**Battery rail transfer cart, 15 t**

**Who needs it and why**
- Our overhaul crews move machine frames and weldments between crane bays that share no crane. We build the carts ourselves, and our own fitters repair them on site with hand tools and catalogue spares.

**What it carries**
- 15 t, set down centred by crane.
- Frames 2.8 m square that stand on their outer edges or on four corner feet, without rocking: seats within 2 mm of one plane.
- Long loads, 2.8 m by 0.7 m, that bear only at their two ends.

**Size and mass**
- Load surface at most 520 mm above the hall floor.
- Apart from the wheels, nothing lower than 40 mm above the rail head.
- At most 3.3 m wide and 3.6 m long overall.
- Empty cart at most 5 t, for the hall cranes.

**Track**
- P24 rail on the floor: 107 mm high, head 51 mm, gauge 1,435 mm. Rail webs may be drilled.
- A 6.5 m length goes out with each cart for acceptance runs.

**Running**
- 20 m/min, and 5 m/min or less for positioning.
- Stops within 250 mm from full speed, laden, when power is lost.
- Stops by itself before either end of the track.
- Four hours at full load on one charge from our 48 V chargers.
- Radio control, with a wired stand-by. A dead cart can be towed.

**Environment and standards**
- Indoors, dusty, 0 to 40 °C. Battery ventilation to EN 62485-3.
- Halls have an inspection pit.

**Making and cost**
- 50 a year, at a works cost of €32,000 or less.
- Built by a steel fabrication shop. No machine there takes a whole welded frame, and its plate is at most 1.5 m wide.

# The design

## What the loads ask

I allow 4.2 t for the empty cart, so 19.2 t rolls. Each of four wheels carries 19,200 × 9.81 / 4 = 47 kN.

Two load cases govern the frame. A frame on corner feet puts 15,000 × 9.81 / 4 = 36.8 kN on each corner. A long load puts the same on each of four places near the middle of the ends, far from the rails.

Rolling takes about 1% of the weight, 1.9 kN. Reaching 20 m/min (0.335 m/s) in 3 s takes 19,200 × 0.335 / 3 = 2.1 kN more.

## Getting 15 t under 520 mm

| Choice | Taken | Alternative | Why it loses |
|---|---|---|---|
| Frame and wheels | 300 mm wheels inside box beams over the rails | Frame on top of the wheels | Wheel flanges reach 427 mm. Deck and pads take 34, so 59 mm is left for beams |
| Cells | Lying on edge | Standing | Cell, terminals, mat and tray stack 366 mm, and would hang 13 mm above the rail head; 40 is asked |
| Drive | One motor for one axle | A motor at each driven wheel | Two motors, brakes and controllers, against the cost aim |
| Wheel alignment | Small milled seats welded in | Milling the finished frame | No machine takes it |

The deck is 3,000 mm square, in two halves because plate is 1,500 wide. Twenty pads, 200 square and 22 thick, stand round its rim at 560 pitch. Their tops are 472 above the floor. They are milled loose, levelled on the deck with a straightedge and welded.

## Carrying the rim back to the rails

Each wheel beam has two 20 mm webs, 250 deep. Four channels, 250 × 90 × 12, cross between the beams, and eight more reach out to the side webs. With 7.5 t on each side, four outriggers share 73.6 kN at 507 mm: 9.3 kN m each, or 28 MPa on a modulus of 337 cm³.

At a corner, the end web and its flange can take the whole load. 36.8 kN × 507 mm over 262 mm of depth gives 71 kN, or 30 MPa in the 200 × 12 flange. Between the rails the end plates see up to 36.8 kN × 657 mm = 24.2 kN m: 121 MPa at the rear plate's vents and 133 at the front plate's slot for the brake lever, counting a 100 mm strip of deck.

The middle of each end has no rim web. Ribs of 20 × 80 run there from the end plate to the nearest cross beam. The weakest section is in the front ribs, where a cable conduit leaves 57.75 mm of depth. With the load right above it and no help from the deck, 2.54 kN m / 11.1 cm³ = 228 MPa, just over the 225 that S235 yields at when 20 mm thick. So the front ribs are S355, where 345 / 228 leaves 1.5 against yield. The deck will lower the stress, but I want a proof load here.

The wheel beams are weakest over the wheels, where the housings' pockets leave 56 mm of web above the seat. At the seat's bolt holes, web, seat and 100 mm of deck have about 90 cm³, so the long load's 32.5 kN × 384 mm gives about 140 MPa.

## Wheels that stand square in a welded frame

Welding moves the seats, so nothing relies on where they end up. Each bearing housing lies in a recess 12 mm longer than its foot. One dowel places it, in a hole drilled from a jig after welding. Shims of 0.5 to 4 mm correct the height. The payload presses the foot into its seat, so the four M20 bolts don't carry it.

Each wheel runs between two spherical roller bearings, 90 × 160 × 40, set 280 apart. The axle sees 47 kN × 280 / 4 = 3.3 kN m: 34 MPa on the 100 mm left under the keyway. The tread is 66 wide on a 51 head, which leaves 7.5 mm of float each way.

## One motor, three shafts

A single stiff axle through four welded seats would be bent at every turn. So two wheel axles and a centre shaft are joined by double gear couplings. Their meshes, 88 apart and good for 1 degree each, take 1.5 mm of offset.

| Item | Needed | Given |
|---|---|---|
| Pull at the rails | 4.0 kN to start | 14 N m × 70.4 × 0.85 / 0.15 m = 5.6 kN rated, 10.2 at 100 A |
| Reducer | 28 × 70.4 = 1,970 N m at motor peak, without losses | 1,800 N m: the controller's limit must come down from 110 A to 100 |
| Couplings | 1,970 N m | 2,500 N m |
| Reducer's feet, 200 apart | 1,970 / 0.2 = 9.9 kN | Four M16 into two bearers under the deck |

The spring-applied 16 N m brake gives 16 × 70.4 = 1,126 N m at the axle, or 7.5 kN at the rails. The laden cart stops in 0.335² × 19,200 / (2 × 7,500) = 0.14 m once the brake grips, which leaves it 0.3 s to fall in. A sprung hand lever frees the brake for towing, and can't be left open.

An inductive switch for each direction opens over a vane on the rail, 400 mm before the buffers. The 1.5 s ramp uses 0.335 × 1.5 / 2 = 0.25 m.

## Battery, gas and cables

Twenty-four sealed lead-acid cells of 330 Ah hang in three trays between the cross beams. Full load draws 2.6 kW: 2,600 × 4 / 48 = 217 Ah. Eight 40 mm holes high in each cross beam and in the rear plate give 100 cm² for gas; the standard asks 28 × 0.05 × 24 cells × 2.7 A, or about 90, if the chargers end at that current.

Power runs in 25 mm² cable through a hand-pulled plug, isolator, 125 A fuse and contactor to the controller. Conduits carry the cables through the beams. All stop buttons act in one series circuit, so any of them, or a lost radio link, cuts the motor and drops the brake. With the pendant, a failed radio would stop the cart too, so a third contact of the mode switch bridges the receiver's stop relay; turning back to radio forces it open. On pendant the handset's stop button is dead, so the handset has to be locked away.

The control box sits on the front end, where the length limit leaves most room.

## What the main pieces are made of

At 50 carts a year, laser cutting, sawing and folding need no tooling. 200 wheels and 400 housings repay sand-casting patterns, but not forging dies.

| Pieces | Material | Process, and what it asks |
|---|---|---|
| Deck, rim, rear ribs, end plates | S235, 12 and 20 | Laser, weld; inner corners clipped clear of welds |
| Wheel beam webs, front ribs, lifting lugs | S355, 20 | Laser, weld |
| Cross beams, outriggers | S235 channel | Saw; cross beams drilled |
| Pads | S235, from 25 | Laser, face mill |
| Bearing seats | S355 bar | Saw, mill; holes after welding |
| Bearers, box and switch rails | S235 bar | Saw, tap |
| Wheels | G42CrMo4 | Sand cast, turn, harden; tapered recesses |
| Housings | Cast steel | Sand cast, mill, turn; bores step down from one side |
| Axles, centre shaft | 42CrMo4 | Turn, grind |
| Bearing caps | C45 | Turn |
| Trays; straps and vanes | S355; S235 | Laser, fold |
| Box and doors | DC01, 2 | Laser, fold |
| Mounting plates | S235, 5 | Laser, tap, zinc |
| Hinge blocks; rods | S235; stainless 303 | Saw; turn |
| Busbars; shims | Copper; DC01 | Laser |
| Tray mats; gland gasket | EPDM; foam | Cut from sheet |
| Relay board | FR4 | Etch, solder |

Bought: rails, end stops, motor, brake, reducer, couplings, bearings, seals, cells, switchgear, limit switches, radio set and beacon.

## Building it, and getting back in

1. Weld the frame deck down, on a table narrower than the deck, since the lifting lugs reach past its top. Drill seats and bearers from the jig, then turn the frame and weld on the pads.
2. Lift each complete wheel set into its pockets, shim and bolt.
3. Draw back the coupling sleeves 7 mm, lift in the drive, shim it and close the couplings.
4. Bolt the battery trays in from below.
5. Wire the box on the bench, then bolt it on and hang its doors.
6. Set the cart on its track, fit the end stops and try every stop.

Drive and trays come out downwards, over the pit or with the cart on stands. Wheel sets come out the same way, but only on stands, since the rails are under them.

For lifting, four lugs of 20 mm plate are welded to the side webs, midway between pads. They rise outside the deck's edge, to 2 mm below the load surface. Eyes under that edge would need slings that lead outward from a wide spreader; from these, a sling that leans inward at 45° passes 20 mm from the edge, and its shackle needs 10. Two lugs may have to carry the whole cart: 2.1 t each, or 2.1 / cos 45° = 3.0 t along the sling. Above its hole a lug then sees 29.1 kN / (2 × 14.5 × 20) = 50 MPa. A hook over the cart's middle also bends its root sideways: 12.1 kN × 130 mm / 13.5 cm³ = 117 MPa, of 345. A slanting pull can cost a shackle 30% of its rating, so 4.75 t shackles are used, which leaves 3.3.

## Check against the brief

| Target | Verdict |
|---|---|
| 15 t, every load pattern | Calculated below yield if all feet share alike; their shares on seats 2 mm out of plane to be worked out, front ribs to be proof loaded. Missed if a frame lands on one edge first: without props the cart can tip |
| Seats within 2 mm | To be tested after welding |
| 520 mm load height | Met: 472 |
| 40 mm above rail head | Met: 50, under housings and reducer |
| 3.3 × 3.6 m | Met: 3.13 × 3.26, over the lifting lugs and the stop button |
| 5 t empty | Met on the 4.2 t estimate; to be weighed |
| P24 track, 1,435 gauge | Met: wheels 1,435 + 51 = 1,486 between centres |
| 6.5 m acceptance track | Met; 2.86 m of travel between buffers |
| 20 m/min; 5 or less | Met: 20.1 at rated motor speed; creep set to 3 |
| Stop in 250 mm | 140 calculated after the brake grips; its delay, 0.3 s at most, to be tested |
| Stops before track ends | 150 left after the ramp; to be tested |
| Four hours at 48 V | 66% of nameplate capacity; what cold and age leave to be worked out from the cells' data, then tested |
| Radio, wired stand-by, towing | Radio provided. The wired stand-by has its socket and circuit, which also work when the radio has failed; its pendant isn't in the model yet and must be specified. Towing missed toward the brake lever's end, for want of a release cable; towing pull to be tested |
| Dust, 0 to 40 °C | Sealed bearing housings and box; the controller's heat in there at 40 °C to be worked out, then tested |
| Site repair, hand tools, catalogue spares | Missed for wheels: made to drawing and pressed on, so spare wheel sets must be stocked. A tray's cells weigh 8 × 23 = 184 kg and need a lift table |
| EN 62485-3 ventilation | 100 cm² serves chargers that end at 2.9 A or less; the buyer must name theirs, and a higher one needs more holes |
| €32,000 | Not costed; parts and shop hours to be priced before release. Served by the single drive, lead-acid cells and untooled plate work |

Weak spots, of which I accept only the missing hatch as it is:
- The deck overhangs each rail by 757 mm. More than about 4 t on one side row alone can tip the empty cart. A 15 t frame that lands on one edge can put 7.5 t there, so each side needs folding props for that load, interlocked with the drive and ending just clear of the floor, or the loaded rim would sink and pin them. They cost time at every lift.
- The deck has no hatch, so every look at the cells needs the pit or stands.
- Someone must hold the brake lever during a tow, and the cart must be drawn away from him. A cable must bring a sprung release handle out to the deck's side, so that he walks beside the track; its friction mustn't hold the brake open.

The model that follows has neither the props nor the release cable, and the cart isn't released without both. Next:
1. Work out the props' section, hinges and interlock.
2. Work out the release cable's run and stroke, and a return spring that overcomes its friction.

design.py (build123d, millimetres) builds the pieces and their assembly, and ends with product, the parts list, where each made piece names the folder of its shop programs. Its other words: bodies: what moves as one, the first standing still; joins: how the copies of a body hold; joints: a tree, each at 0 in the pose drawn; stops: copies that meet at the end of a range; couples: gears, screws, belts and cables; cables: drawn only; order: each copy with the way it comes from, and how far; show: about six seconds of the product at work; stands: false if it is held, hung or bolted down; mounted: what a wall, door or bench holds; bends: pressed aside as the other moves; carries: the load of its use; yearly: how many are made in a year; spec: the ratings, loads, sizes and flows of such a product; drives: what moves each axis; tools: tool points with their payload; unit: two parts of one bought reducer or screw. Part 1 of 4:

FILE: design.py
"""Battery rail transfer cart, 15 t, with a low 3 x 3 m deck. x runs across the cart, y along the track."""
import math

from build123d import *


# Track: rail P24, GB/T 11264
GAUGE = 1435
RAIL_H, RAIL_HEAD = 107, 51
RAIL_FOOT, RAIL_WEB = 92, 11
RAIL_START, RAIL_L = -4100, 6500  # one stock length, its ends
RAIL_END = RAIL_START + RAIL_L
TRACK_X = (GAUGE + RAIL_HEAD) / 2
TREAD_PRESS = 0.04  # tread and rail flatten each other this far under load; drawn as an overlap
WEB_LOW, WEB_HIGH, WEB_HOLE_Z = 28, 70, 52  # the flat of the rail's web, and the height of its holes
STOP_L, STOP_BUFFER, STOP_Z = 250, 60, 270  # bolt-on end stops
STOP_W, STOP_BOLTS, STOP_HOLE = 80, (60, 187), 22  # M20, through the rail's fishplate holes

# Deck and rim
DECK, DECK_TOP = 3000, 450
PLATE, HEAVY_PLATE = 12, 20
SEAM_BEVEL, SEAM_ANGLE = 8, 60
BEAM_H = 250
BEAM_TOP = DECK_TOP - PLATE
BEAM_FOOT = BEAM_TOP - BEAM_H
BEAM_MIDDLE, FRAME_BOTTOM = BEAM_FOOT + BEAM_H / 2, BEAM_FOOT - PLATE
PAD, PAD_T = 200, 22
PAD_PITCH, PADS_A_SIDE = 560, 6
PAD_LINES = [(i - (PADS_A_SIDE - 1) / 2) * PAD_PITCH for i in range(PADS_A_SIDE)]
RIM = PAD_LINES[-1]  # the rim's webs stand under the pads' middles
RIM_FLANGE = 200
STIFFENER_W, WELD_CLIP, WELD_LAND = 90, 20, 10
END_STIFFENERS_X = (915, 1295)
LUG_Y, LUG_W, LUG_STRAIGHT = (PAD_LINES[-2] + RIM) / 2, 158, 60  # midway between two pads
LUG_H, LUG_HOLE, LUG_EYE = 215, 25, (130, 5)
LUG_TOP, LUG_GAP = PLATE + PAD_T - 2, 2  # just under the load surface, and clear of the deck's edge
END_PLATE_Y = DECK / 2 - WELD_LAND - PLATE  # inner face
BUFFER_Y = END_PLATE_Y + PLATE + HEAVY_PLATE

# Wheel beams and cross beams
WHEEL_BEAM_W = 300
WEB_OFFSET = (WHEEL_BEAM_W - HEAVY_PLATE) / 2
BEAM_INNER, BEAM_OUTER = TRACK_X - WHEEL_BEAM_W / 2, TRACK_X + WHEEL_BEAM_W / 2
CHANNEL_W = 90  # rolled channel under each inner pad line
GIRDER_FLANGE_W = WHEEL_BEAM_W - 2 * WELD_LAND  # set in for outside corner welds, so that the trays pass
CROSS_LINES = PAD_LINES[1:-1]
CROSS_WEB = (CHANNEL_W - PLATE) / 2  # from a pad line to the middle of its channel's web
CROSS_BEAM_L = 2 * BEAM_INNER
OUTRIGGER_L = RIM - PLATE / 2 - BEAM_OUTER
END_FLANGE_L = RIM - RIM_FLANGE / 2 - BEAM_OUTER - WELD_LAND
RIB_H, RIB_X = 80, PAD_PITCH / 2  # ribs carry the middle pads of both ends to the end plate and the nearest cross beam
REAR_RIB_L = END_PLATE_Y - CROSS_LINES[-1] - CHANNEL_W / 2
FRONT_RIB_L = REAR_RIB_L + CHANNEL_W - PLATE  # it reaches in between the channel's flanges
SEAT_L, SEAT_W = 420, 110
POCKET_W, SEAT_PLAY = 380, 0.5  # the seat is let into the web on both sides of the pocket
SEAT_T, SEAT_RECESS, SEAT_LEAD_IN = 35, 12, 3
CONDUIT_D, CONDUIT_WALL, CONDUIT_HOLE = 22, 2, 22.5
CONDUIT_X, CONDUIT_Z, CONDUIT_START = -535, 412, -1150
LONG_CONDUIT_L, SHORT_CONDUIT_L = 1490, 340
LEAD_CONDUIT_L, LEAD_CONDUIT_OUT = 420, 15  # one through each cross beam ahead of a tray, and how far it stands out behind
CONDUIT_DROP = (CONDUIT_HOLE - CONDUIT_D) / 2  # a conduit lies on the bottom of its holes
BEAM_CONDUIT_Y, BEAM_CONDUIT_Z = -1350, 300
DECK_CONDUITS_X, DECK_CONDUIT_Y = (-335, 190), -1400  # one through each front rib
VENT_D, VENT_Z = 40, 404  # 100 cm2 high in each cross beam and the rear plate let the cells' gas out (EN 62485-3 asks 90)
VENTS_X = (-410, -330, -140, -60, 60, 140, 330, 410)

# Wheel sets
WHEEL_D, FLANGE_D, RIM_W = 300, 340, 110
TREAD_W, FLANGE_SLOPE = 66, 4
HUB_D, HUB_W, WHEEL_RIM_BORE = 160, 130, 240
WHEEL_WEB, WHEEL_DRAFT = 60, 6
WHEEL_ROOT_R, WHEEL_TIP_R, WHEEL_WEB_R = 5, 4, 8
AXLE_Y, AXLE_Z = 1100, RAIL_H + WHEEL_D / 2  # wheelbase 2200
WHEEL_SEAT, COLLAR_D, COLLAR_W = 110, 126, 15
SEAL_LAND, CAP_LAND, AXLE_BODY = 105, 80, 70
SEAL_CONES, SEAL_CONE_ANGLE = {SEAL_LAND: 99.7, CAP_LAND: 75.5}, 20  # DIN 3760: where the cone begins that leads a lip onto its land
WHEEL_PRESS, BEARING_PRESS, COUPLING_PRESS = 0.08, 0.02, 0.06  # s6, m6 and s6
BEARING_BORE, BEARING_OD, BEARING_W = 90, 160, 40  # spherical roller bearing 22218, ISO 15
RACE_R, ROLLER_D, ROLLER_L = 72, 16, 15
ROLLERS, CONTACT_ANGLE = 18, 8.5
BEARING_IN, BEARING_OUT = WEB_OFFSET - BEARING_W / 2, WEB_OFFSET + BEARING_W / 2
AXLE_END, CAP_LAND_END = 170, 215  # from the wheel's middle
AXLE_CLIP, SHAFT_CLIP = (86.5, 3, 8.2, 8.8), (62, 2.5, 6.3, 7.8)  # DIN 471 for 90 and 65: groove, thickness, width, lugs
CLIP_GROOVE_W = {3: 3.15, 2.5: 2.65}
WHEEL_KEY = (28, 16, 110, 10, 6.4)  # DIN 6885 A: width, height, length, depth in the shaft, depth in the hub
COUPLING_KEY, REDUCER_KEY = (18, 11, 63, 7, 4.4), (18, 11, 160, 7, 4.4)  # DIN 6885 A
LEAD_IN, ROOT_R = 1, 1  # chamfer of every seat, radius of every shoulder
HOUSING_R, HOUSING_W, FOOT_L = 100, 90, 340
FOOT_T, HOUSING_FILLET, DRAFT = 35, 15, 1
SEAT_RECESS_L = FOOT_L + 12  # 6 each way, twice what a welded seat may stray: the recess places nothing
SHIM_T, SHIM_L = 2, FOOT_L - 2 * SEAT_LEAD_IN  # the usual shim; each is picked from 0.5 to 4, to level the seats after welding
DOWEL_D, DOWEL_L, DOWEL_X = 12, 32, 100  # one in each seat: they set the wheels square, and the outer ones set the gauge
DOWEL_OUT, DOWEL_HOLE, DOWEL_SINK = 14, 12.2, 17
DOWEL_SLOT = 4  # an inner housing takes its dowel in a slot, and finds its place along the axle
FOOT_BOLTS = [(x, z) for x in (-140, 140) for z in (-23, 23)]  # M20
FOOT_HOLE, FOOT_SPOT = 22, 40
FOOT_GRIP, FOOT_STOCK = 33, 4
WHEEL_SEAL, CAP_SEAL = (SEAL_LAND, 130, 12), (CAP_LAND, 100, 10)  # DIN 3760: shaft, bore, width
SEAL_WALL, SEAL_WALL_GAP = 5, 6
GREASE_ROOM_D, GREASE_ROOM_W = 146, 6
CAP_D, CAP_T, CAP_PCD = 198, 14, 180
CAP_SCREWS, CAP_THREAD_L, NIPPLE_R = 6, 16, 62
CAP_PLAY, BEARING_FLOAT = 0.06, 0.2
CAP_SPIGOT_L = (HOUSING_W - BEARING_W) / 2 - BEARING_FLOAT
STUB_L = END_PLATE_Y - AXLE_Y - POCKET_W / 2 - WELD_LAND
SEAT_Z = AXLE_Z + HOUSING_R + SHIM_T - SEAT_RECESS

# Drive. The reducer is bolted to the frame, and its bearings carry the centre shaft; two double gear couplings pass on torque only
COUPLING_X, COUPLING_L = 310, 80
COUPLING_BORE, COUPLING_SEAT_L = 60, 72
COUPLING_D, COUPLING_T = 176, 20
COUPLING_PCD, COUPLING_BOLTS, COUPLING_HOLE = 146, 6, 13
PILOT_D, PILOT_L, PILOT_PLAY = 112, 5, 0.1
COUPLING_SINK_D, COUPLING_SINK_L = 20, 13  # the screws' heads lie sunk, so that nothing on the shaft can catch
FLEX_HUB_D, FLEX_TEETH_D, FLEX_PLAY = 84, 100, 0.1
FLEX_TEETH_Z, FLEX_TEETH_W = 44, 20  # two meshes 88 apart take 1.5 of offset; a load on the deck sinks the reducer 0.6 at most
FLEX_SLEEVE_D, FLEX_SLEEVE_L, FLEX_SLIDE = 120, 72, 7  # the outer sleeve slides back off the pilot to let the drive in or out
REDUCER_X, REDUCER_W, REDUCER_R = 20, 180, 100
REDUCER_WALL, REDUCER_CHEEK = 8, 25
HOLLOW_BORE, HOLLOW_OD, HOLLOW_OUT = 65, 84, 10
HOLLOW_PLAY, HOLLOW_FLOAT = 0.03, 0.3
SHAFT_COLLAR_D, SHAFT_COLLAR_W = 76, 20
STAGES = ((2.5, 70, 18, 91, 62), (2, 63, 17, 56, 32), (1.5, 83, 17, 28, 25))  # from the axle: module, wheel, pinion, face from, face width
SHAFT_LINES = [-sum(m * (wheel + pinion) / 2 for m, wheel, pinion, *_ in STAGES[:k]) for k in (1, 2, 3)]
RATIO = math.prod(wheel / pinion for _, wheel, pinion, *_ in STAGES)
GEAR_SHAFT_D, ADAPTER_L, INPUT_HUB_D = 30, 70, 45
MOTOR_X, MOTOR_Y = REDUCER_X - ADAPTER_L, -AXLE_Y + SHAFT_LINES[-1]
MOTOR_L, MOTOR_D, MOTOR_FIN_D = 280, 150, 170
MOTOR_FLANGE, MOTOR_FLANGE_T = 190, 15
MOTOR_SPIGOT, MOTOR_PCD = 180, 215  # flange FF215, IEC 60072
MOTOR_SHAFT, MOTOR_SHAFT_L = 28, 60
ROTOR_D, MOTOR_SHIELD = 90, 30
MOTOR_GLANDS, MOTOR_GLAND_Y, MOTOR_GLAND_H = (95, 65, 35, 125), 108, 65  # U, V, W and Hall, from the flange
MOTOR_NM, MOTOR_RPM, EFFICIENCY = 14, 1500, 0.85
BRAKE_NM, BRAKE_FACE_X = 16, MOTOR_X - MOTOR_L
BRAKE_D, BRAKE_L, BRAKE_PCD = 128, 48.4, 112
BRAKE_DISC, BRAKE_PLATE, BRAKE_GAP = 9, 7, 0.2
BRAKE_BORE, BRAKE_HUB, BRAKE_HUB_L = 20, 34, 20
BRAKE_SLEEVE, BRAKE_KEY = 10, (6, 6, 16, 3.5, 2.8)  # DIN 6885 A
YOKE_R, YOKE_T, YOKE_W = 72, 6, 14  # the brake's hand release
YOKE_Z, YOKE_PIN, YOKE_SWING = 36, 8, 10
LEVER_Z, LEVER_SEAT, LEVER_THREAD = 58, 92, 12  # M8
LEVER_D, LEVER_L, LEVER_KNOB = 10, 100, 22
LEVER_SLOT = 24  # in the front plate, beside the box: its width, and the lever's stroke in it
MOUNT_L, MOUNT_W, MOUNT_T = 270, 60, 20  # the reducer's two feet, which lie on top
MOUNT_H, MOUNT_LINES = 118, (-100, 100)  # their faces, and their middles, from the axle
MOUNT_BOLTS = [REDUCER_W / 2 + side * 115 for side in (-1, 1)]  # M16, from the reducer's left cheek
MOUNT_SHIM_T, MOUNT_SHIM_W = 3, 40  # the usual shim; each is picked from 0 to 6, to line the reducer up with the axles
BEARER_W, BEARER_H, BEARER_L = 35, BEAM_TOP - AXLE_Z - MOUNT_H - MOUNT_SHIM_T, 2 * RIB_X - HEAVY_PLATE  # between the front ribs
BEARER_THREAD_L = 32

# Limit switches: one for each way, on the front plate's back, over a vane that is bolted to a rail
LIMIT_X, LIMIT_Z, LIMIT_GAP = 540, 160, 18  # the sensing face, and its height over the vane
LIMIT_W, LIMIT_L, LIMIT_GLAND = 40, 118, 20  # IEC 60947-5-2 form C
LIMIT_SCREWS = [(-15, 42), (15, 102)]  # M5, from the sensing face
LIMIT_RUN = 400  # left to the buffers when a switch opens; the 1.5 s ramp takes 250
SWITCH_RAIL_W, SWITCH_RAIL_L, SWITCH_RAIL_T = 50, 100, 15
SWITCH_RAIL_Z = FRAME_BOTTOM + WELD_LAND
LIMIT_Y = SWITCH_RAIL_T + LIMIT_W / 2 - END_PLATE_Y
VANE_L, VANE_T, VANE_R = 500, 4, 5
VANE_TOP, VANE_BOLTS = 60, (-180, 180)  # M12
VANE_SPAN, VANE_H = TRACK_X - RAIL_WEB / 2 - LIMIT_X - VANE_TOP / 2 + VANE_T, LIMIT_Z - LIMIT_GAP - WEB_LOW
TRAVEL = [RAIL_START + STOP_L + STOP_BUFFER + BUFFER_Y, RAIL_END - STOP_L - STOP_BUFFER - BUFFER_Y]
VANES_Y = [LIMIT_Y + end + way * (VANE_L / 2 - LIMIT_RUN) for end, way in zip(TRAVEL, (-1, 1))]

# Battery
CELL_W, CELL_H, CELL_L = 140, 212, 325  # lying on edge, eight to a tray
CELL_POST, CELL_POST_PITCH, CELLS = 10, 100, 8
CELL_GAP = 2  # for the cases' tolerance, and for air
CELL_PITCH = CELL_W + CELL_GAP
CELLS_X = [(i - (CELLS - 1) / 2) * CELL_PITCH for i in range(CELLS)]
TRAY_OFFSET = 335  # from a cross beam's line; leaves room for the posts
TRAYS_Y = [line + TRAY_OFFSET for line in CROSS_LINES[:-1]]
TRAY_T, TRAY_R, TRAY_L = 6, 10, CELLS * CELL_PITCH + CELL_GAP
TRAY_W, TRAY_BACK, TRAY_LIP = CELL_L + 2 * CELL_GAP, 150, 48
TAB_W, TAB_RELIEF, TRAY_OVER_EARS = 100, 10, 1310
TRAY_BOLTS = [(x, y) for x in (-630, 630) for y in (-123, -83, 83, 123)]  # M12
TRAY_Z, MAT_T = FRAME_BOTTOM - TRAY_T, 6
CELL_Z = FRAME_BOTTOM + MAT_T + CELL_H / 2
STRAP_W, STRAP_T, STRAP_R = 80, 4, 5
STRAP_LEG, STRAP_BOLT_Z, STRAP_BOLTS_Y = 128, 295, (-20, 20)  # M6
STRAP_SLOT = 4  # lets the strap be pressed down before it is screwed
STRAP_SPAN, STRAP_TOP = TRAY_L + 2 * TRAY_T + 0.4, CELL_Z + CELL_H / 2 + STRAP_T
POLE_D, POLE_H, POLE_SKIRT = 28, 12, 6.5  # the moulded head that shuts in a post and its screw
POLE_SCREW_D, POLE_SCREW_L, TRAY_FUSE = 22, 16, (70, 32, 22)  # M8
PLUG_X, PLUG_Z, PLUG_NOSE = -300, 220, 25  # each tray's connector, on the back of the cross beam ahead of it
PLUG, PLUG_POLE, PLUG_SCREWS = (80, 56, 26), 12, (14, 40)  # one half; a pole from its middle; M6
PLUG_GRIP = 0.06  # the sprung contacts' grip, drawn on the plug's nose
LEAD_CLIP_X, LEAD_CLIP_Z = 250, 195  # on the tray's lip
LEAD_CLIP_D, LEAD_CLIP_TAB, LEAD_CLIP_T = 14, 15, 1.6  # M5
LINK_W, LINK_T, LINK_SLOT = 20, 3, 4  # one hole of the busbar is a slot, for the pitch's tolerance
LUG_REACH, LUG_AXIS = 34, 6  # tubular cable lug 25-8, DIN 46235
SEMS_L, SEMS_WASHERS = 20, 3.6  # M8 terminal screw with captive plain and spring washers, GB/T 9074.17
BOOT_WALL, BOOT_SKIRT, BOOT_H = 2, 8, 15  # the covers of the power terminals, from the post's top
BOOT_PLAY, BOOT_GRIP, BOOT_NOTCH = 0.2, 0.6, 8  # each is stretched 4 % over its screw's washer

# Control box
BOX_W, BOX_H = 700, 275
BOX_DEPTH, BOX_BOTTOM = 210, 162
SHEET, SHEET_R, CORNER_GAP = 2, 2, 0.2
BOX_RAIL_W, BOX_RAIL_T = 40, 15  # M10
BOX_BOLT_X, BOX_BOLTS_Z = 215, (200, 400)
BOX_BACK = -(END_PLATE_Y + PLATE + BOX_RAIL_T)
BOX_FRONT, BOX_Z = BOX_BACK - BOX_DEPTH, BOX_BOTTOM + BOX_H / 2
BOX_FRAME, DOOR_GAP, DOOR_SEAM = 15, 3, 2
BOX_FRAME_T, DOOR_DEPTH, DOOR_LIP = 3, 20, 14
DOOR_W, DOOR_H = BOX_W / 2 - BOX_FRAME - DOOR_GAP - DOOR_SEAM / 2, BOX_H - 2 * (BOX_FRAME + DOOR_GAP)
DOOR_X = (DOOR_SEAM + DOOR_W) / 2
HINGE_INSET, ROD_D, ROD_HOLE = 9, 8, 8.3
ROD_OUT, ROD_CHAMFER, DOOR_SWING = 3, 0.5, 106
ROD_GROOVE, ROD_GROOVE_W, ROD_CLIP_T = 6, 0.9, 0.7  # DIN 6799 size 6
ROD_FLOAT, DOOR_FLOAT = 0.8, 0.6  # for the bends' tolerance: the rod's in all, and a door's each way
ROD_SPAN = BOX_H + ROD_FLOAT
DOOR_HINGE = DOOR_W / 2 - HINGE_INSET
HINGE_X, HINGE_Y = DOOR_X + DOOR_HINGE, BOX_FRONT + HINGE_INSET
BLOCK_W, BLOCK_T, BLOCK_L = 20, 2 * (HINGE_INSET - BOX_FRAME_T), BOX_FRAME + DOOR_GAP - SHEET - DOOR_FLOAT
GASKET, GASKET_SQUEEZE = 10, 3  # square foam strip under the doors' rims
LIP_GASKET_T = 3  # squeezed by 1
MULLION_W, SEAL_FRAME_T = 30, 3
SEAL_DEPTH = DOOR_DEPTH + GASKET - GASKET_SQUEEZE  # of the seal frame, behind the doors' faces
OPENING_W, OPENING_H = 2 * DOOR_W + DOOR_SEAM - SHEET - GASKET, DOOR_H - SHEET - GASKET
DOOR_LIP_L = OPENING_H - 1
POWER_SWITCH, POWER_LAMP, STOP_BUTTON = (80, 350), (160, 350), (240, 350)  # x, z on the right door
MODE_SWITCH, PENDANT_SOCKET, LOCK = (80, 255), (240, 255), (40, 300)
PANEL_HOLE, LEGEND_RISE = 22.3, 33  # IEC 60947-5-1 D22
SOCKET_HOLE, LOCK_HOLE, LOCK_FLATS = 20.2, 19.2, 16.2
CONTACTS_DEPTH, LAMP_DEPTH, PENDANT_DEPTH = 46, 42, 20  # behind the door's face
LOCK_L, LOCK_CAM_T = SEAL_DEPTH + SEAL_FRAME_T, 3  # the cam bears on the mullion's back, and holds the doors into their gaskets
LOCK_RAMP = (10, 2)  # on the cam's leading edge: length and rise
CHARGE_DEPTH, AERIAL_DEPTH = 16, 12  # behind the wall's face
GLAND_Z, GLAND_H = 392, 27  # M20 x 1.5
GLAND_FIRST, GLAND_PITCH = 35, 42  # a slotted socket passes the mullion and the next gland
GLANDS_X = {name: side * (GLAND_FIRST + k * GLAND_PITCH)
            for side, names in ((-1, ("W", "V", "U", "Hall")), (1, ("brake", "forward limit", "beacon", "back limit"))) for k, name in enumerate(names)}
GLAND_WINDOW, GLAND_RUN_OUT = 34, 26  # holes in the box's back, and in the front plate
GLAND_PLATE, GLAND_GASKET_T = (376, 56), 4.5  # the foam is squeezed by a third
ISOLATOR, ISOLATOR_HOLE = (-1645, 404), 24.3  # y, z on the left wall, above the power plate's way out
ISOLATOR_POSTS, ISOLATOR_H = (18, -18), 52  # in and out
ISOLATOR_SCREWS = [(0, -18), (0, 18)]  # M5
MAIN_SOCKET, MAIN_HOLE = (ISOLATOR[0] + ISOLATOR_POSTS[0], 322), 44.5  # the battery's main connector: y, z on the left wall
MAIN_D, MAIN_OUT, MAIN_IN = 44, 24, 22  # its barrel, from the wall's inner face
MAIN_FLANGE, MAIN_SCREWS = (62, 62, 8), [(x, y) for x in (-24, 24) for y in (-24, 24)]  # M5
MAIN_PLUG, MAIN_NOSE = (68, 56, 46), (36, 20)
MAIN_GLANDS = [(-455, MAIN_SOCKET[1] + PLUG_POLE), (-497, MAIN_SOCKET[1] - PLUG_POLE)]  # plus and minus: x, z on the front plate
CHARGE_SOCKET, CHARGE_HOLE = (-1575, 196), 36.3  # y, z on the left wall
AERIAL, AERIAL_HOLE = (-1560, 400), 12.3  # y, z on the left wall
PANEL_W, PANEL_H, PANEL_T = 300, 180, 5
PANEL_X, PANEL_Z = 170, 278  # under the glands and the box's upper bolts
PANEL_NOTCH = 28  # lets a socket reach the box's lower bolt
PANEL_STANDOFF, PANEL_EDGE = 14, 10
STANDOFF_D = {3: 4.2, 6: 8.7}  # shanks of the self-clinching standoffs
PANEL_SCREWS = [(x * (PANEL_W / 2 - PANEL_EDGE), z * (PANEL_H / 2 - PANEL_EDGE)) for x in (-1, 1) for z in (-1, 1)]
PANEL_FACE = BOX_BACK - PANEL_STANDOFF - PANEL_T
POST_Z, POST_H = 315, 60  # M8 power terminals
POST_D, FOOT_PLATE = 16, 5
CONTACTOR, CONTACTOR_POSTS, CONTACTOR_SCREWS = (-224, 280), (-13, 13), [(0, -58), (0, 58)]  # x, z on the plates
CONTROLLER, CONTROLLER_POSTS = (-108, 275), (-72, -36, 0, 36, 72)  # B+, B-, U, V, W
CONTROLLER_SCREWS = [(x, z) for x in (-62, 62) for z in (-63, 63)]
BUSBAR_PITCH = CONTROLLER[0] + CONTROLLER_POSTS[0] - CONTACTOR[0] - CONTACTOR_POSTS[1]
FUSE, FUSE_POSTS, FUSE_SCREWS = (CONTACTOR[0] + CONTACTOR_POSTS[0] - BUSBAR_PITCH, 280), (-35, 35), [(0, -58), (0, 58)]
FEED_FUSE, CHARGE_FUSE, HOLDER_SCREWS = (-95, 357), (-205, 357), [(-28, 0), (28, 0)]
CONVERTER, CONVERTER_SCREWS = (70, 280), [(0, -62), (0, 62)]
RECEIVER, RECEIVER_SCREWS = (285, PANEL_Z), [(0, -63), (0, 63)]
SOCKET_H = 6
CONTROLLER_BODY, CONTROLLER_SOCKETS = (176, 108, 42), {"Hall": (-54, -8), "drive": (66, -8)}
CONTACTOR_BODY, CONTACTOR_COIL = (48, 96, 46), (0, -34)
HOLDER_BODY, HOLDER_SOCKETS = (44, 20, 24), [(-11, 0), (11, 0)]
CONVERTER_BODY, CONVERTER_SOCKETS = (66, 108, 36), {"minus": (-12, 36), "plus": (12, 36), "out": (0, -38)}
RECEIVER_BODY, RECEIVER_SOCKETS = (68, 110, 50), {"aerial": (0, 42), "outputs": (0, -38)}
BOARD, BOARD_W, BOARD_H = (178, 288), 120, 150
BOARD_T, BOARD_STANDOFF, HEADER_H = 1.6, 14, 10.5
BOARD_SCREWS = [(x, z) for x in (-55, 55) for z in (-70, 0, 70)]
BOARD_PLUGS = {"supply": (-38, -62), "charger": (-18, -62), "contactor": (2, -62), "door": (44, 22), "radio": (44, -36),
               "controller": (-36, 62), "brake": (-14, 62), "forward limit": (3, 62), "beacon": (20, 62), "back limit": (38, 62)}  # middles of the keyed headers
BOARD_FACE = BOX_BACK - PANEL_STANDOFF - BOARD_STANDOFF - BOARD_T

# Beacon and handset
BEACON_X, BEACON_Y, BEACON_D = -1105, -1456, 84
BEACON_H, BEACON_BASE = 165, 40
BEACON_PCD, BEACON_STUD_L, BEACON_LEAD = 56, 20, 24  # its studs, and the height of its cable
BEACON_NECK, BEACON_LEDS = (73.6, 8), (26, 26, 100)  # the lens's seat, and the tower of LED boards
HANDSET_AT, HANDSET_TURN, HANDSET = (1120, -1380), 75, (156, 61, 51)
HANDSET_STOP = (24, 14)  # the mushroom on its far end

# Cables: outside diameters, and the lanes that they keep to in the box
POWER_D, CHARGE_D, LOOM_D = 10.5, 7, 8
SIGNAL_D, PAIR_D = 6, 5
FEED_D, WIRE_D = 3.6, 3
BEND = 3.15  # radius of every bend, in diameters
LANES_Y = [PANEL_FACE - depth for depth in (46, 70, 84, 91, 100)]
GLAND_OUT_Y, DOOR_WIRES_Y = -END_PLATE_Y + 40, BOX_FRONT + 68
CLIP_H, WALL_CLIP_Z, DOOR_CLIP_Z = 7, 246, 295  # the door loom's clips
LOOM_X, LOOM_Y = HINGE_X - 20, BOX_FRONT + SHEET + CLIP_H
FLOOR_LANE_Z, ROOF_LANE_Z = BOX_BOTTOM + 22, BOX_BOTTOM + BOX_H - 12
LANYARD_D = 5
LANYARD = [(-78, -8, 10), (-110, -8, 10), (-110, -55, 0), (20, -55, 0), (30, -10, 170), (20, 55, 0), (-125, 55, 0), (-125, 8, 30), (-78, 8, 30)]  # from the handset's middle; it loops over it

# Standard screws: across flats and head height, ISO 4017; head diameter and height, ISO 7045
HEX_HEADS = {5: (8, 3.5), 6: (10, 4), 8: (13, 5.3), 10: (16, 6.4), 12: (18, 7.5), 16: (24, 10), 20: (30, 12.5)}
PAN_HEADS = {3: (5.6, 2.4), 5: (9.5, 3.7), 6: (12, 4.6)}
SOCKET_HEADS = {5: (8.5, 4, 2.5), 6: (10, 5, 3.3), 12: (18, 10, 6)}  # ISO 4762: head, key, its depth
WASHERS = {6: (12, 6.4, 1.6), 8: (16, 8.4, 1.6), 10: (20, 10.5, 2), 16: (30, 17, 3), 20: (37, 21, 3)}  # ISO 7089: outside, bore, thickness
CLEARANCE = {3: 3.2, 5: 5.5, 6: 6.6, 8: 9, 10: 11, 12: 13.5, 16: 18}
PITCH = {3: 0.5, 5: 0.8, 6: 1, 8: 1.25, 10: 1.5, 12: 1.75, 16: 2, 20: 2.5}

UP, DOWN = (Align.CENTER, Align.CENTER, Align.MIN), (Align.CENTER, Align.CENTER, Align.MAX)
SIDES = (-1, 1)


def around(diameter, count, start=0):
    """Points evenly spaced on a circle."""
    return [(diameter / 2 * math.cos(a), diameter / 2 * math.sin(a)) for a in (math.radians(start + 360 * k / count) for k in range(count))]


CAP_HOLES, COUPLING_HOLES = around(CAP_PCD, CAP_SCREWS), around(COUPLING_PCD, COUPLING_BOLTS, 30)
MOTOR_HOLES = around(MOTOR_PCD, 4, 45)
BEARER_TAPS = [(REDUCER_X + z, 0) for z in MOUNT_BOLTS]
BRAKE_HOLES, BEACON_HOLES = around(BRAKE_PCD, 3, 180), around(BEACON_PCD, 3, -90)
BRAKE_TAPS = [(-x, y) for x, y in BRAKE_HOLES]
CROSS_BEAM_WAYS = [(CONDUIT_Z - BEAM_MIDDLE, x) for x in (CELLS_X[0], CONDUIT_X)]
CROSS_BEAM_TAPS = [(PLUG_Z - BEAM_MIDDLE, PLUG_X + x) for x in PLUG_SCREWS]
CROSS_BEAM_VENTS = [(VENT_Z - BEAM_MIDDLE, x) for x in VENTS_X]
BEACON_FLANGE_HOLES = [(BEACON_X + BEAM_OUTER + WELD_LAND + END_FLANGE_L / 2 + x, BEACON_Y + RIM + y) for x, y in BEACON_HOLES]
BOX_RAIL_HOLES = [(0, z - FRAME_BOTTOM) for z in BOX_BOLTS_Z]
GLAND_HOLES = [(x, 0) for x in GLANDS_X.values()]
FRONT_PLATE_TAPS = [(x, z - FRAME_BOTTOM) for x, z in MAIN_GLANDS]
SWITCH_RAIL_HOLES = [(x, LIMIT_Z + y - SWITCH_RAIL_Z) for x, y in LIMIT_SCREWS]
TAB_HOLES = [(y, STRAP_BOLT_Z - TRAY_Z) for y in STRAP_BOLTS_Y]
LIP_HOLES = [(s * LEAD_CLIP_X, LEAD_CLIP_Z + LEAD_CLIP_TAB - TRAY_Z) for s in SIDES]
FLANGE_TAPS = [(x - TRACK_X, y + dy) for y in TRAYS_Y for x, dy in TRAY_BOLTS if x > 0]


# ---------------------------------------------------------------- frame

def make_deck_plate():
    """Half the deck, since no plate is wider than 1500; the butt weld is ground flush"""
    with BuildPart() as deck:
        Box(DECK, DECK / 2, PLATE, align=UP)
        with BuildSketch(Plane.YZ):
            with Locations((-DECK / 4, 0)):
                Polygon((0, 0), (SEAM_BEVEL / math.tan(math.radians(SEAM_ANGLE)), 0), (0, SEAM_BEVEL), align=None)  # the seam's vee, underneath
        extrude(amount=DECK / 2, both=True, mode=Mode.SUBTRACT)
    return deck.part


def make_pad():
    with BuildPart() as pad:
        Box(PAD, PAD, PAD_T, align=UP)
    return pad.part


def make_side_web():
    with BuildPart() as web:
        Box(DECK, BEAM_H, PLATE, align=UP)
    return web.part


def make_side_flange():
    with BuildPart() as flange:
        with BuildSketch() as outline:
            Rectangle(DECK, RIM_FLANGE)
            fillet(outline.vertices().group_by(Axis.Y)[0], 10)  # the cart's corners
        extrude(amount=PLATE)
    return flange.part


def make_end_web():
    with BuildPart() as web:
        Box(OUTRIGGER_L, BEAM_H, PLATE, align=UP)
    return web.part


def make_beacon_web():
    with BuildPart() as web:
        add(make_end_web())
        with Locations((BEACON_X + BEAM_OUTER + OUTRIGGER_L / 2, BEACON_LEAD - BEAM_H / 2)):
            Hole(CONDUIT_HOLE / 2)  # for the beacon's cable
    return web.part


def make_end_flange():
    with BuildPart() as flange:
        Box(END_FLANGE_L, RIM_FLANGE, PLATE, align=UP)
    return flange.part


def make_beacon_flange():
    with BuildPart() as flange:
        add(make_end_flange())
        with Locations(*BEACON_FLANGE_HOLES):
            Hole(CLEARANCE[5] / 2)
    return flange.part


def make_stiffener():
    with BuildPart() as stiffener:
        with BuildSketch() as outline:
            Rectangle(STIFFENER_W, BEAM_H, align=(Align.MIN, Align.CENTER))
            chamfer(outline.vertices().group_by(Axis.X)[0], WELD_CLIP)  # clears the web's fillet welds
        extrude(amount=PLATE)
    return stiffener.part


def make_lifting_lug():
    """It rises outside the deck's edge, so that slings can lean inward"""
    edge = DECK / 2 - RIM - PLATE / 2 + LUG_GAP
    with BuildPart() as lug:
        with BuildSketch() as outline:
            Polygon((0, -LUG_H), (WELD_LAND, -LUG_H), (LUG_W, -LUG_STRAIGHT), (LUG_W, LUG_TOP), (edge, LUG_TOP), (edge, 0), (PLATE, 0), (0, -PLATE), align=None)
            fillet(outline.vertices().group_by(Axis.X)[-1].sort_by(Axis.Y)[0], 40)
            fillet(outline.vertices().group_by(Axis.Y)[-1], 20)
            with Locations(LUG_EYE):
                Circle(LUG_HOLE / 2, mode=Mode.SUBTRACT)  # takes a 4.75 t shackle
        extrude(amount=HEAVY_PLATE)
    return lug.part


def make_wheel_beam_web():
    """One of the four girder webs, with a pocket for each bearing housing"""
    pocket = SEAT_Z + SEAT_T - BEAM_FOOT
    with BuildPart() as web:
        with BuildSketch():
            Rectangle(2 * END_PLATE_Y, BEAM_H, align=(Align.CENTER, Align.MIN))
            with GridLocations(2 * AXLE_Y, 0, 2, 1):
                Rectangle(POCKET_W, pocket, align=(Align.CENTER, Align.MIN), mode=Mode.SUBTRACT)
                with Locations((0, pocket)):
                    Rectangle(SEAT_L + 2 * SEAT_PLAY, SEAT_T + SEAT_PLAY, align=(Align.CENTER, Align.MAX), mode=Mode.SUBTRACT)
            with Locations((BEAM_CONDUIT_Y, BEAM_CONDUIT_Z - BEAM_FOOT)):
                Circle(CONDUIT_HOLE / 2, mode=Mode.SUBTRACT)
        extrude(amount=HEAVY_PLATE)
    return web.part


def make_wheel_beam_flange():
    """Shuts the girder between its wheels, and carries the battery trays"""
    with BuildPart() as flange:
        Box(GIRDER_FLANGE_W, 2 * (AXLE_Y - POCKET_W / 2 - WELD_LAND), PLATE, align=UP)
        with Locations(*FLANGE_TAPS):
            Hole(12 / 2)  # M12
    return flange.part


def make_wheel_beam_stub():
    """Shuts the girder beyond a wheel"""
    with BuildPart() as stub:
        Box(WHEEL_BEAM_W + 2 * WELD_LAND, STUB_L, PLATE, align=UP)
    return stub.part


def make_diaphragm():
    """Carries a cross beam through the girder"""
    with BuildPart() as diaphragm:
        with BuildSketch() as outline:
            Rectangle(WHEEL_BEAM_W - 2 * HEAVY_PLATE, BEAM_H)
            chamfer(outline.vertices(), WELD_CLIP)  # clears the welds and vents the girder
        extrude(amount=PLATE)
    return diaphragm.part


def make_bearing_seat():
    """It bridges the web's pocket and is welded all round; milled before welding. Only its dowel, drilled after, places the housing"""
    with BuildPart() as seat:
        Box(SEAT_L, SEAT_W, SEAT_T, align=UP)
        Box(SEAT_RECESS_L, SEAT_W, SEAT_RECESS, align=UP, mode=Mode.SUBTRACT)
        chamfer([e for e in seat.edges().filter_by(Axis.Y).group_by(Axis.Z)[0] if abs(e.center().X) < SEAT_L / 2 - 1], SEAT_LEAD_IN)
        with Locations(*FOOT_BOLTS):
            Hole(20 / 2)  # M20
        with Locations((DOWEL_X, 0)):
            Hole(DOWEL_D / 2)  # H7
    return seat.part


def channel(length):
    """Rolled channel along z, its back on y = 0 and its flanges toward +y; one wall thickness and no root radii"""
    with BuildPart() as beam:
        with BuildSketch():
            Rectangle(BEAM_H, CHANNEL_W, align=(Align.CENTER, Align.MIN))
            with Locations((0, PLATE)):
                Rectangle(BEAM_H - 2 * PLATE, CHANNEL_W, align=(Align.CENTER, Align.MIN), mode=Mode.SUBTRACT)
        extrude(amount=length / 2, both=True)
    return beam.part


def make_cross_beam():
    with BuildPart() as beam:
        add(channel(CROSS_BEAM_L))
        with BuildSketch(Plane.XZ):
            with Locations(*CROSS_BEAM_WAYS):
                Circle(CONDUIT_HOLE / 2)  # ways for the battery's cables
            with Locations(*CROSS_BEAM_VENTS):
                Circle(VENT_D / 2)
            with Locations(*CROSS_BEAM_TAPS):
                Circle(6 / 2)  # M6, for a tray's socket
        extrude(amount=-PLATE, mode=Mode.SUBTRACT)
    return beam.part


def make_outrigger():
    return channel(OUTRIGGER_L)


def make_front_rib():
    """From the front plate to the first cross beam's web, coped for its flange and notched for a conduit"""
    with BuildPart() as rib:
        with BuildSketch():
            Polygon((0, -RIB_H), (FRONT_RIB_L, -RIB_H), (FRONT_RIB_L, -2 * PLATE), (FRONT_RIB_L - PLATE, -PLATE), (REAR_RIB_L, -PLATE), (REAR_RIB_L - PLATE, 0),
                    (PLATE, 0), (0, -PLATE), align=None)
            with Locations((END_PLATE_Y + DECK_CONDUIT_Y, 0)):
                SlotCenterToCenter(CONDUIT_D, CONDUIT_HOLE, rotation=90, mode=Mode.SUBTRACT)
        extrude(amount=HEAVY_PLATE)
    return rib.part


def make_rear_rib():
    """From the last cross beam's back to the rear plate"""
    with BuildPart() as rib:
        with BuildSketch() as outline:
            Rectangle(REAR_RIB_L, RIB_H, align=(Align.MIN, Align.MAX))
            chamfer(outline.vertices().group_by(Axis.Y)[-1], PLATE)  # clears the deck's fillet welds
        extrude(amount=HEAVY_PLATE)
    return rib.part


def make_reducer_bearer():
    """Welded to the deck and both front ribs, then tapped from the axle's jig"""
    with BuildPart() as bearer:
        Box(BEARER_L, BEARER_W, BEARER_H, align=UP)
        with Locations(*BEARER_TAPS):
            Cylinder(16 / 2, BEARER_THREAD_L, align=UP, mode=Mode.SUBTRACT)  # M16
            Cylinder((16 - PITCH[16]) / 2, BEARER_THREAD_L + 4, align=UP, mode=Mode.SUBTRACT)
    return bearer.part


def end_plate():
    with BuildPart() as plate:
        with BuildSketch():
            Rectangle(2 * (BEAM_OUTER + WELD_LAND), BEAM_H + PLATE, align=(Align.CENTER, Align.MIN))
        extrude(amount=PLATE)
    return plate.part


def make_rear_plate():
    with BuildPart() as plate:
        add(end_plate())
        with Locations(*[(x, VENT_Z - FRAME_BOTTOM) for x in VENTS_X]):
            Hole(VENT_D / 2)
    return plate.part


def make_front_plate():
    with BuildPart() as plate:
        add(end_plate())
        with BuildSketch():  # ways for the cables and the brake's lever, and run-outs for the box's bolts
            with Locations(*[(x, GLAND_Z - FRAME_BOTTOM) for x in GLANDS_X.values()]):
                Circle(GLAND_RUN_OUT / 2)
            with Locations(*FRONT_PLATE_TAPS):
                Circle(20 / 2)  # M20 x 1.5
            with Locations((BRAKE_FACE_X - LEVER_Z - LEVER_SLOT / 2, AXLE_Z - FRAME_BOTTOM)):
                SlotCenterToCenter(LEVER_SLOT, LEVER_SLOT)
            with Locations(*[(s * BOX_BOLT_X, z - FRAME_BOTTOM) for s in SIDES for z in BOX_BOLTS_Z]):
                Circle(7)
        extrude(amount=PLATE, mode=Mode.SUBTRACT)
    return plate.part


def make_buffer_plate():
    with BuildPart() as plate:
        with BuildSketch():
            RectangleRounded(WHEEL_BEAM_W, BEAM_H + PLATE, 3, align=(Align.CENTER, Align.MIN))
        extrude(amount=HEAVY_PLATE)
    return plate.part


def make_box_rail():
    with BuildPart() as rail:
        Box(BOX_RAIL_W, BEAM_H, BOX_RAIL_T, align=(Align.CENTER, Align.MIN, Align.MIN))
        with Locations(*BOX_RAIL_HOLES):
            Hole(10 / 2)  # M10
    return rail.part


def make_switch_rail():
    """Carries a limit switch"""
    with BuildPart() as rail:
        Box(SWITCH_RAIL_W, SWITCH_RAIL_L, SWITCH_RAIL_T, align=(Align.CENTER, Align.MIN, Align.MIN))
        with Locations(*SWITCH_RAIL_HOLES):
            Hole(5 / 2)  # M5
    return rail.part


def gland_strip(hole, thickness):
    with BuildPart() as strip:
        with BuildSketch():
            RectangleRounded(*GLAND_PLATE, 5)
            with Locations(*GLAND_HOLES):
                Circle(hole / 2, mode=Mode.SUBTRACT)
        extrude(amount=thickness)
    return strip.part


def make_gland_plate():
    """Welded to the front plate. Its glands stay on the cart when the box comes off, and their cap nuts stand inside the box"""
    return gland_strip(20, PLATE)  # M20 x 1.5


def make_gland_gasket():
    """Stuck on the box's back; drawn free, so that the gland plate stands in it"""
    return gland_strip(GLAND_WINDOW, GLAND_GASKET_T)


def tube(outside, bore, length):
    with BuildPart() as piece:
        with BuildSketch():
            Circle(outside / 2)
            Circle(bore / 2, mode=Mode.SUBTRACT)
        extrude(amount=length)
    return piece.part


def make_long_conduit():
    return tube(CONDUIT_D, CONDUIT_D - 2 * CONDUIT_WALL, LONG_CONDUIT_L)


def make_short_conduit():
    return tube(CONDUIT_D, CONDUIT_D - 2 * CONDUIT_WALL, SHORT_CONDUIT_L)


def make_lead_conduit():
    return tube(CONDUIT_D, CONDUIT_D - 2 * CONDUIT_WALL, LEAD_CONDUIT_L)


# ---------------------------------------------------------------- wheel sets and drive line

def wheel_recess(side):
    """Section of the cast recess between hub and rim on one side of the wheel."""
    with BuildSketch() as recess:
        floor, mouth = side * WHEEL_WEB / 2, side * (HUB_W / 2 + 10)
        corners = [(HUB_D / 2 + WHEEL_DRAFT, floor), (WHEEL_RIM_BORE / 2 - WHEEL_DRAFT, floor), (WHEEL_RIM_BORE / 2 + 2, mouth), (HUB_D / 2 - 2, mouth)]
        Polygon(*corners[::side], align=None)
        fillet([v for v in recess.vertices() if abs(v.Y - floor) < 0.01], WHEEL_WEB_R)
    return recess.sketch


def make_wheel():
    """Double-flanged crane wheel"""
    half = [(WHEEL_D / 2, TREAD_W / 2), (FLANGE_D / 2, TREAD_W / 2 + FLANGE_SLOPE), (FLANGE_D / 2, RIM_W / 2),
            ((HUB_D + WHEEL_RIM_BORE) / 4, RIM_W / 2), ((HUB_D + WHEEL_RIM_BORE) / 4, HUB_W / 2), (WHEEL_SEAT / 2, HUB_W / 2)]
    recesses = [wheel_recess(side) for side in SIDES]
    with BuildPart() as wheel:
        with BuildSketch(Plane.XZ) as section:
            Polygon(*half, *[(r, -z) for r, z in reversed(half)], align=None)
            fillet([v for v in section.vertices() if abs(v.X - WHEEL_D / 2) < 0.01], WHEEL_ROOT_R)
            fillet([v for v in section.vertices() if abs(v.X - FLANGE_D / 2) < 0.01], WHEEL_TIP_R)
            chamfer(section.vertices().group_by(Axis.X)[0], LEAD_IN)
            add(recesses, mode=Mode.SUBTRACT)
        revolve(axis=Axis.Z)
        Box(WHEEL_SEAT / 2 + WHEEL_KEY[4], WHEEL_KEY[0], HUB_W, align=(Align.MIN, Align.CENTER, Align.CENTER), mode=Mode.SUBTRACT)
    return wheel.part


# Shafts as (start, [(diameter, up to z), ...], [(groove from, circlip), ...], [(middle of the keyway, seat, key), ...])
JOURNAL = BEARING_BORE + BEARING_PRESS
WHEEL_STEPS = [(JOURNAL, -BEARING_IN), (SEAL_LAND, -HUB_W / 2 - COLLAR_W), (COLLAR_D, -HUB_W / 2), (WHEEL_SEAT + WHEEL_PRESS, HUB_W / 2), (SEAL_LAND, BEARING_IN), (JOURNAL, AXLE_END)]
AXLE_GROOVES = [(-BEARING_OUT - CLIP_GROOVE_W[AXLE_CLIP[1]], AXLE_CLIP), (BEARING_OUT, AXLE_CLIP)]
COUPLING_SEAT = COUPLING_BORE + COUPLING_PRESS
AXLE_SHOULDER, SHAFT_SHOULDER = COUPLING_X + COUPLING_L - TRACK_X, COUPLING_X - COUPLING_L
HOLLOW_START, HOLLOW_END = REDUCER_X - HOLLOW_OUT, REDUCER_X + REDUCER_W + HOLLOW_OUT
HOLLOW_SEAT = HOLLOW_BORE - HOLLOW_PLAY
IDLER_AXLE = (-AXLE_END, WHEEL_STEPS, AXLE_GROOVES, [(0, WHEEL_SEAT, WHEEL_KEY)])
DRIVE_AXLE = (AXLE_SHOULDER - COUPLING_SEAT_L, [(COUPLING_SEAT, AXLE_SHOULDER), (AXLE_BODY, -CAP_LAND_END), (CAP_LAND, -AXLE_END), *WHEEL_STEPS], AXLE_GROOVES,
              [(0, WHEEL_SEAT, WHEEL_KEY), (AXLE_SHOULDER - COUPLING_SEAT_L / 2, COUPLING_BORE, COUPLING_KEY)])
CENTRE_SHAFT = (-SHAFT_SHOULDER - COUPLING_SEAT_L,
                [(COUPLING_SEAT, -SHAFT_SHOULDER), (AXLE_BODY, HOLLOW_START - SHAFT_COLLAR_W), (SHAFT_COLLAR_D, HOLLOW_START),
                 (HOLLOW_SEAT, SHAFT_SHOULDER), (COUPLING_SEAT, SHAFT_SHOULDER + COUPLING_SEAT_L)],
                [(HOLLOW_END + HOLLOW_FLOAT, SHAFT_CLIP)],
                [*[(s * (SHAFT_SHOULDER + COUPLING_SEAT_L / 2), COUPLING_BORE, COUPLING_KEY) for s in SIDES], (REDUCER_X + REDUCER_W / 2, HOLLOW_BORE, REDUCER_KEY)])


def lead_in(d):
    """The way onto a step of a shaft, as depth and length: a long cone for a seal's lip, or a plain chamfer."""
    if d not in SEAL_CONES:
        return LEAD_IN, LEAD_IN
    depth = (d - SEAL_CONES[d]) / 2
    return depth, depth / math.tan(math.radians(SEAL_CONE_ANGLE))

def shaft(start, steps, grooves, keyways):
    ends, diameters = [start, *[z for _, z in steps]], [0, *[d for d, _ in steps], 0]
    corners, roots = [], []
    for before, d, after, z0, z1 in zip(diameters, diameters[1:], diameters[2:], ends, ends[1:]):
        depth, length = lead_in(d)
        corners += [(d / 2 - depth, z0), (d / 2, z0 + length)] if before < d else [(d / 2, z0)]
        corners += [(d / 2, z1 - length), (d / 2 - depth, z1)] if after < d else [(d / 2, z1)]
        roots += [(d / 2, z) for neighbour, z in ((before, z0), (after, z1)) if neighbour > d]
    with BuildPart() as piece:
        with BuildSketch(Plane.XZ) as section:
            Polygon((0, start), *corners, (0, ends[-1]), align=None)
            fillet([v for v in section.vertices() if any(math.dist((v.X, v.Y), root) < 0.01 for root in roots)], ROOT_R)
            for z, (groove, thickness, width, _) in grooves:
                with Locations((groove / 2, z)):
                    Rectangle(width, CLIP_GROOVE_W[thickness], align=Align.MIN, mode=Mode.SUBTRACT)
        revolve(axis=Axis.Z)
        for z, seat, (width, height, length, depth, _) in keyways:
            with BuildSketch(Plane.YZ.offset(seat / 2 - depth)):
                with Locations((0, z)):
                    SlotOverall(length, width, rotation=90)
            extrude(amount=height, mode=Mode.SUBTRACT)
    return piece.part


def make_idler_axle():
    return shaft(*IDLER_AXLE)


def make_drive_axle():
    return shaft(*DRIVE_AXLE)


def make_centre_shaft():
    return shaft(*CENTRE_SHAFT)


def housing_outline():
    """The casting at its parting, with stock on the foot's sole and ends."""
    with BuildSketch() as outline:
        Circle(HOUSING_R)
        Rectangle(2 * HOUSING_R, HOUSING_R, align=(Align.CENTER, Align.MIN))
        with Locations((0, HOUSING_R - FOOT_T)):
            Rectangle(FOOT_L + 2 * FOOT_STOCK, FOOT_T + FOOT_STOCK, align=(Align.CENTER, Align.MIN))
        fillet([v for v in outline.vertices() if abs(abs(v.X) - HOUSING_R) < 0.01 and abs(v.Y - HOUSING_R + FOOT_T) < 0.01], HOUSING_FILLET)
    return outline.sketch


# The bores step down from the cap's side, so that one chucking turns them all
SEAL_FLOOR, GREASE_FLOOR = SEAL_WALL - HOUSING_W / 2, -BEARING_W / 2 - GREASE_ROOM_W
HOUSING_BORES = [((SEAL_LAND + SEAL_WALL_GAP) / 2, -HOUSING_W / 2), ((SEAL_LAND + SEAL_WALL_GAP) / 2, SEAL_FLOOR),
                 (WHEEL_SEAL[1] / 2, SEAL_FLOOR), (WHEEL_SEAL[1] / 2, GREASE_FLOOR - LEAD_IN), (WHEEL_SEAL[1] / 2 + LEAD_IN, GREASE_FLOOR),
                 (GREASE_ROOM_D / 2, GREASE_FLOOR), (GREASE_ROOM_D / 2, -BEARING_W / 2), (BEARING_OD / 2, -BEARING_W / 2),
                 (BEARING_OD / 2, HOUSING_W / 2 - LEAD_IN), (BEARING_OD / 2 + LEAD_IN, HOUSING_W / 2)]


def make_bearing_housing():
    """Hangs from its seat by the foot; the wheel lies toward -z"""
    outline = housing_outline()
    with BuildPart() as housing:
        extrude(outline, amount=HOUSING_W / 2, taper=DRAFT, both=True)
        with BuildSketch() as machined:  # the sole, the foot's ends, and their lead-ins
            Rectangle(FOOT_L, 2 * HOUSING_R)
            chamfer(machined.vertices().group_by(Axis.Y)[-1], SEAT_LEAD_IN)
        extrude(amount=HOUSING_W / 2, both=True, mode=Mode.INTERSECT)
        with Locations(Plane.ZX.offset(HOUSING_R)):
            with Locations((0, DOWEL_X)):
                CounterSinkHole(DOWEL_HOLE / 2, DOWEL_SINK / 2, DOWEL_OUT + 2, 90)
        with BuildSketch(Plane.ZX.offset(HOUSING_R)):
            with Locations((0, -DOWEL_X)):
                SlotCenterToCenter(DOWEL_SLOT, DOWEL_HOLE)
        extrude(amount=-DOWEL_OUT - 2, mode=Mode.SUBTRACT)
        chamfer(housing.edges(Select.LAST).group_by(Axis.Y)[-1], (DOWEL_SINK - DOWEL_HOLE) / 2)
        with BuildSketch(Plane.XZ):
            Polygon((0, -HOUSING_W / 2), *HOUSING_BORES, (0, HOUSING_W / 2), align=None)
        revolve(axis=Axis.Z, mode=Mode.SUBTRACT)
        with Locations(Plane.XZ.offset(FOOT_T - HOUSING_R)):
            with Locations(*FOOT_BOLTS):
                CounterBoreHole(FOOT_HOLE / 2, FOOT_SPOT / 2, FOOT_T - FOOT_GRIP, FOOT_T)
        with Locations(*[(x, y, HOUSING_W / 2) for x, y in CAP_HOLES]):
            Cylinder(8 / 2, CAP_THREAD_L, align=DOWN, mode=Mode.SUBTRACT)  # M8
            Cylinder(6.8 / 2, CAP_THREAD_L + 4, align=DOWN, mode=Mode.SUBTRACT)
    return housing.part


def make_housing_shim():
    with BuildPart() as shim:
        with BuildSketch():
            RectangleRounded(SHIM_L, HOUSING_W, 3)
            with Locations(*FOOT_BOLTS):
                Circle(FOOT_HOLE / 2, mode=Mode.SUBTRACT)
            with Locations((DOWEL_X, 0)):
                Circle(DOWEL_SINK / 2, mode=Mode.SUBTRACT)
        extrude(amount=SHIM_T)
    return shim.part


def make_blind_cap():
    """Its spigot stops the bearing's outer ring"""
    with BuildPart() as cap:
        Cylinder(CAP_D / 2, CAP_T, align=UP)
        Cylinder((BEARING_OD - CAP_PLAY) / 2, CAP_SPIGOT_L, align=DOWN)
        chamfer(cap.edges().filter_by(GeomType.CIRCLE).group_by(Axis.Z)[0] + cap.edges().filter_by(GeomType.CIRCLE).group_by(Axis.Z)[-1], LEAD_IN)
        Cylinder(GREASE_ROOM_D / 2, CAP_SPIGOT_L, align=DOWN, mode=Mode.SUBTRACT)
        with Locations(*CAP_HOLES):
            Hole(CLEARANCE[8] / 2)
        with Locations((0, -NIPPLE_R)):
            Hole(10 / 2)  # M10 x 1, for the grease nipple
    return cap.part


def make_through_cap():
    with BuildPart() as cap:
        add(make_blind_cap())
        with Locations((0, 0, CAP_T)):
            CounterBoreHole((CAP_LAND + SEAL_WALL_GAP) / 2, CAP_SEAL[1] / 2, CAP_SEAL[2])
        chamfer([e for e in cap.edges().filter_by(GeomType.CIRCLE).group_by(Axis.Z)[-1] if abs(e.radius - CAP_SEAL[1] / 2) < 0.01], LEAD_IN)
    return cap.part


def make_reducer_shim():
    """Slotted, so that it is changed with its bolt only slackened"""
    with BuildPart() as shim:
        with BuildSketch():
            RectangleRounded(MOUNT_SHIM_W, MOUNT_W, 3)
            with Locations((0, MOUNT_W / 2)):
                SlotCenterToCenter(MOUNT_W, CLEARANCE[16], rotation=90, mode=Mode.SUBTRACT)
        extrude(amount=MOUNT_SHIM_T)
    return shim.part


# ---------------------------------------------------------------- sheet metal

def fold(plane, length, height, thickness, radius, wall_length=None):
    """A 90 degree bend and its wall. The plane stands on the floor's underside where the bend starts: x outward, y up."""
    outer = radius + thickness
    with BuildPart() as wall:
        with BuildSketch(plane):
            with Locations((0, outer)):
                Circle(outer)
                Circle(radius, mode=Mode.SUBTRACT)
            Rectangle(outer, outer, align=Align.MIN, mode=Mode.INTERSECT)
        extrude(amount=length / 2, both=True)
        with BuildSketch(plane):
            with Locations((radius, outer)):
                Rectangle(thickness, height - outer, align=Align.MIN)
        extrude(amount=(wall_length or length) / 2, both=True)
    return wall.part


def edge_plane(dx, dy, distance):
    """Where a fold starts, facing along dx, dy."""
    return Plane(origin=(dx * distance, dy * distance, 0), x_dir=(dx, dy, 0), z_dir=(dy, -dx, 0))


def pan(width, height, depth):
    """A sheet with four walls folded toward +z, their corners closed for welding."""
    outer, inside = SHEET + SHEET_R, 2 * (SHEET + CORNER_GAP)
    walls = [fold(edge_plane(s, 0, width / 2 - outer), height - 2 * outer, depth, SHEET, SHEET_R, height - inside) for s in SIDES]
    walls += [fold(edge_plane(0, s, height / 2 - outer), width - 2 * outer, depth, SHEET, SHEET_R, width - inside) for s in SIDES]
    with BuildPart() as piece:
        Box(width - 2 * outer, height - 2 * outer, SHEET, align=UP)
        add(walls)
    return piece.part


def make_battery_tray():
    """Hangs by four ears under the wheel beams; with its plug pulled, it is lowered out over a pit, or with the cart on stands"""
    along, across = TRAY_L / 2 - TRAY_R, TRAY_W / 2 - TRAY_R
    walls = [fold(edge_plane(0, s, across), TRAY_L, height, TRAY_T, TRAY_R) for s, height in zip(SIDES, (TRAY_LIP, TRAY_BACK))]
    tabs, floor = [fold(edge_plane(s, 0, along), TAB_W, TRAY_BACK, TRAY_T, TRAY_R) for s in SIDES], tray_floor()
    with BuildPart() as tray:
        extrude(floor, amount=TRAY_T)
        add(walls + tabs)
        with BuildSketch(Plane.YZ):
            with Locations(*TAB_HOLES):
                Circle(6 / 2)  # M6
        extrude(amount=TRAY_L, both=True, mode=Mode.SUBTRACT)
        with BuildSketch(Plane.XZ):
            with Locations(*LIP_HOLES):
                Circle(5 / 2)  # M5
        extrude(amount=TRAY_W, mode=Mode.SUBTRACT)
    return tray.part


def tray_floor():
    """What stays flat: the floor and its ears, with the reliefs beside each fold."""
    along, across, ear = TRAY_L / 2 - TRAY_R, TRAY_W / 2 - TRAY_R, TRAY_W / 2 - TRAY_R - TAB_RELIEF
    with BuildSketch() as floor:
        RectangleRounded(TRAY_OVER_EARS, 2 * ear, 10)
        Rectangle(TRAY_L, 2 * across)
        for s in SIDES:
            with Locations((s * (along + TRAY_OVER_EARS / 2), 0)):
                Rectangle(TRAY_OVER_EARS, TAB_W + TAB_RELIEF, mode=Mode.SUBTRACT)
            with Locations(*[(s * (along + TRAY_OVER_EARS / 2 - TAB_RELIEF), side * (TAB_W + TAB_RELIEF) / 2) for side in SIDES]):
                SlotOverall(TRAY_OVER_EARS, TAB_RELIEF, mode=Mode.SUBTRACT)
        with Locations(*TRAY_BOLTS):
            Circle(CLEARANCE[12] / 2, mode=Mode.SUBTRACT)
    return floor.sketch
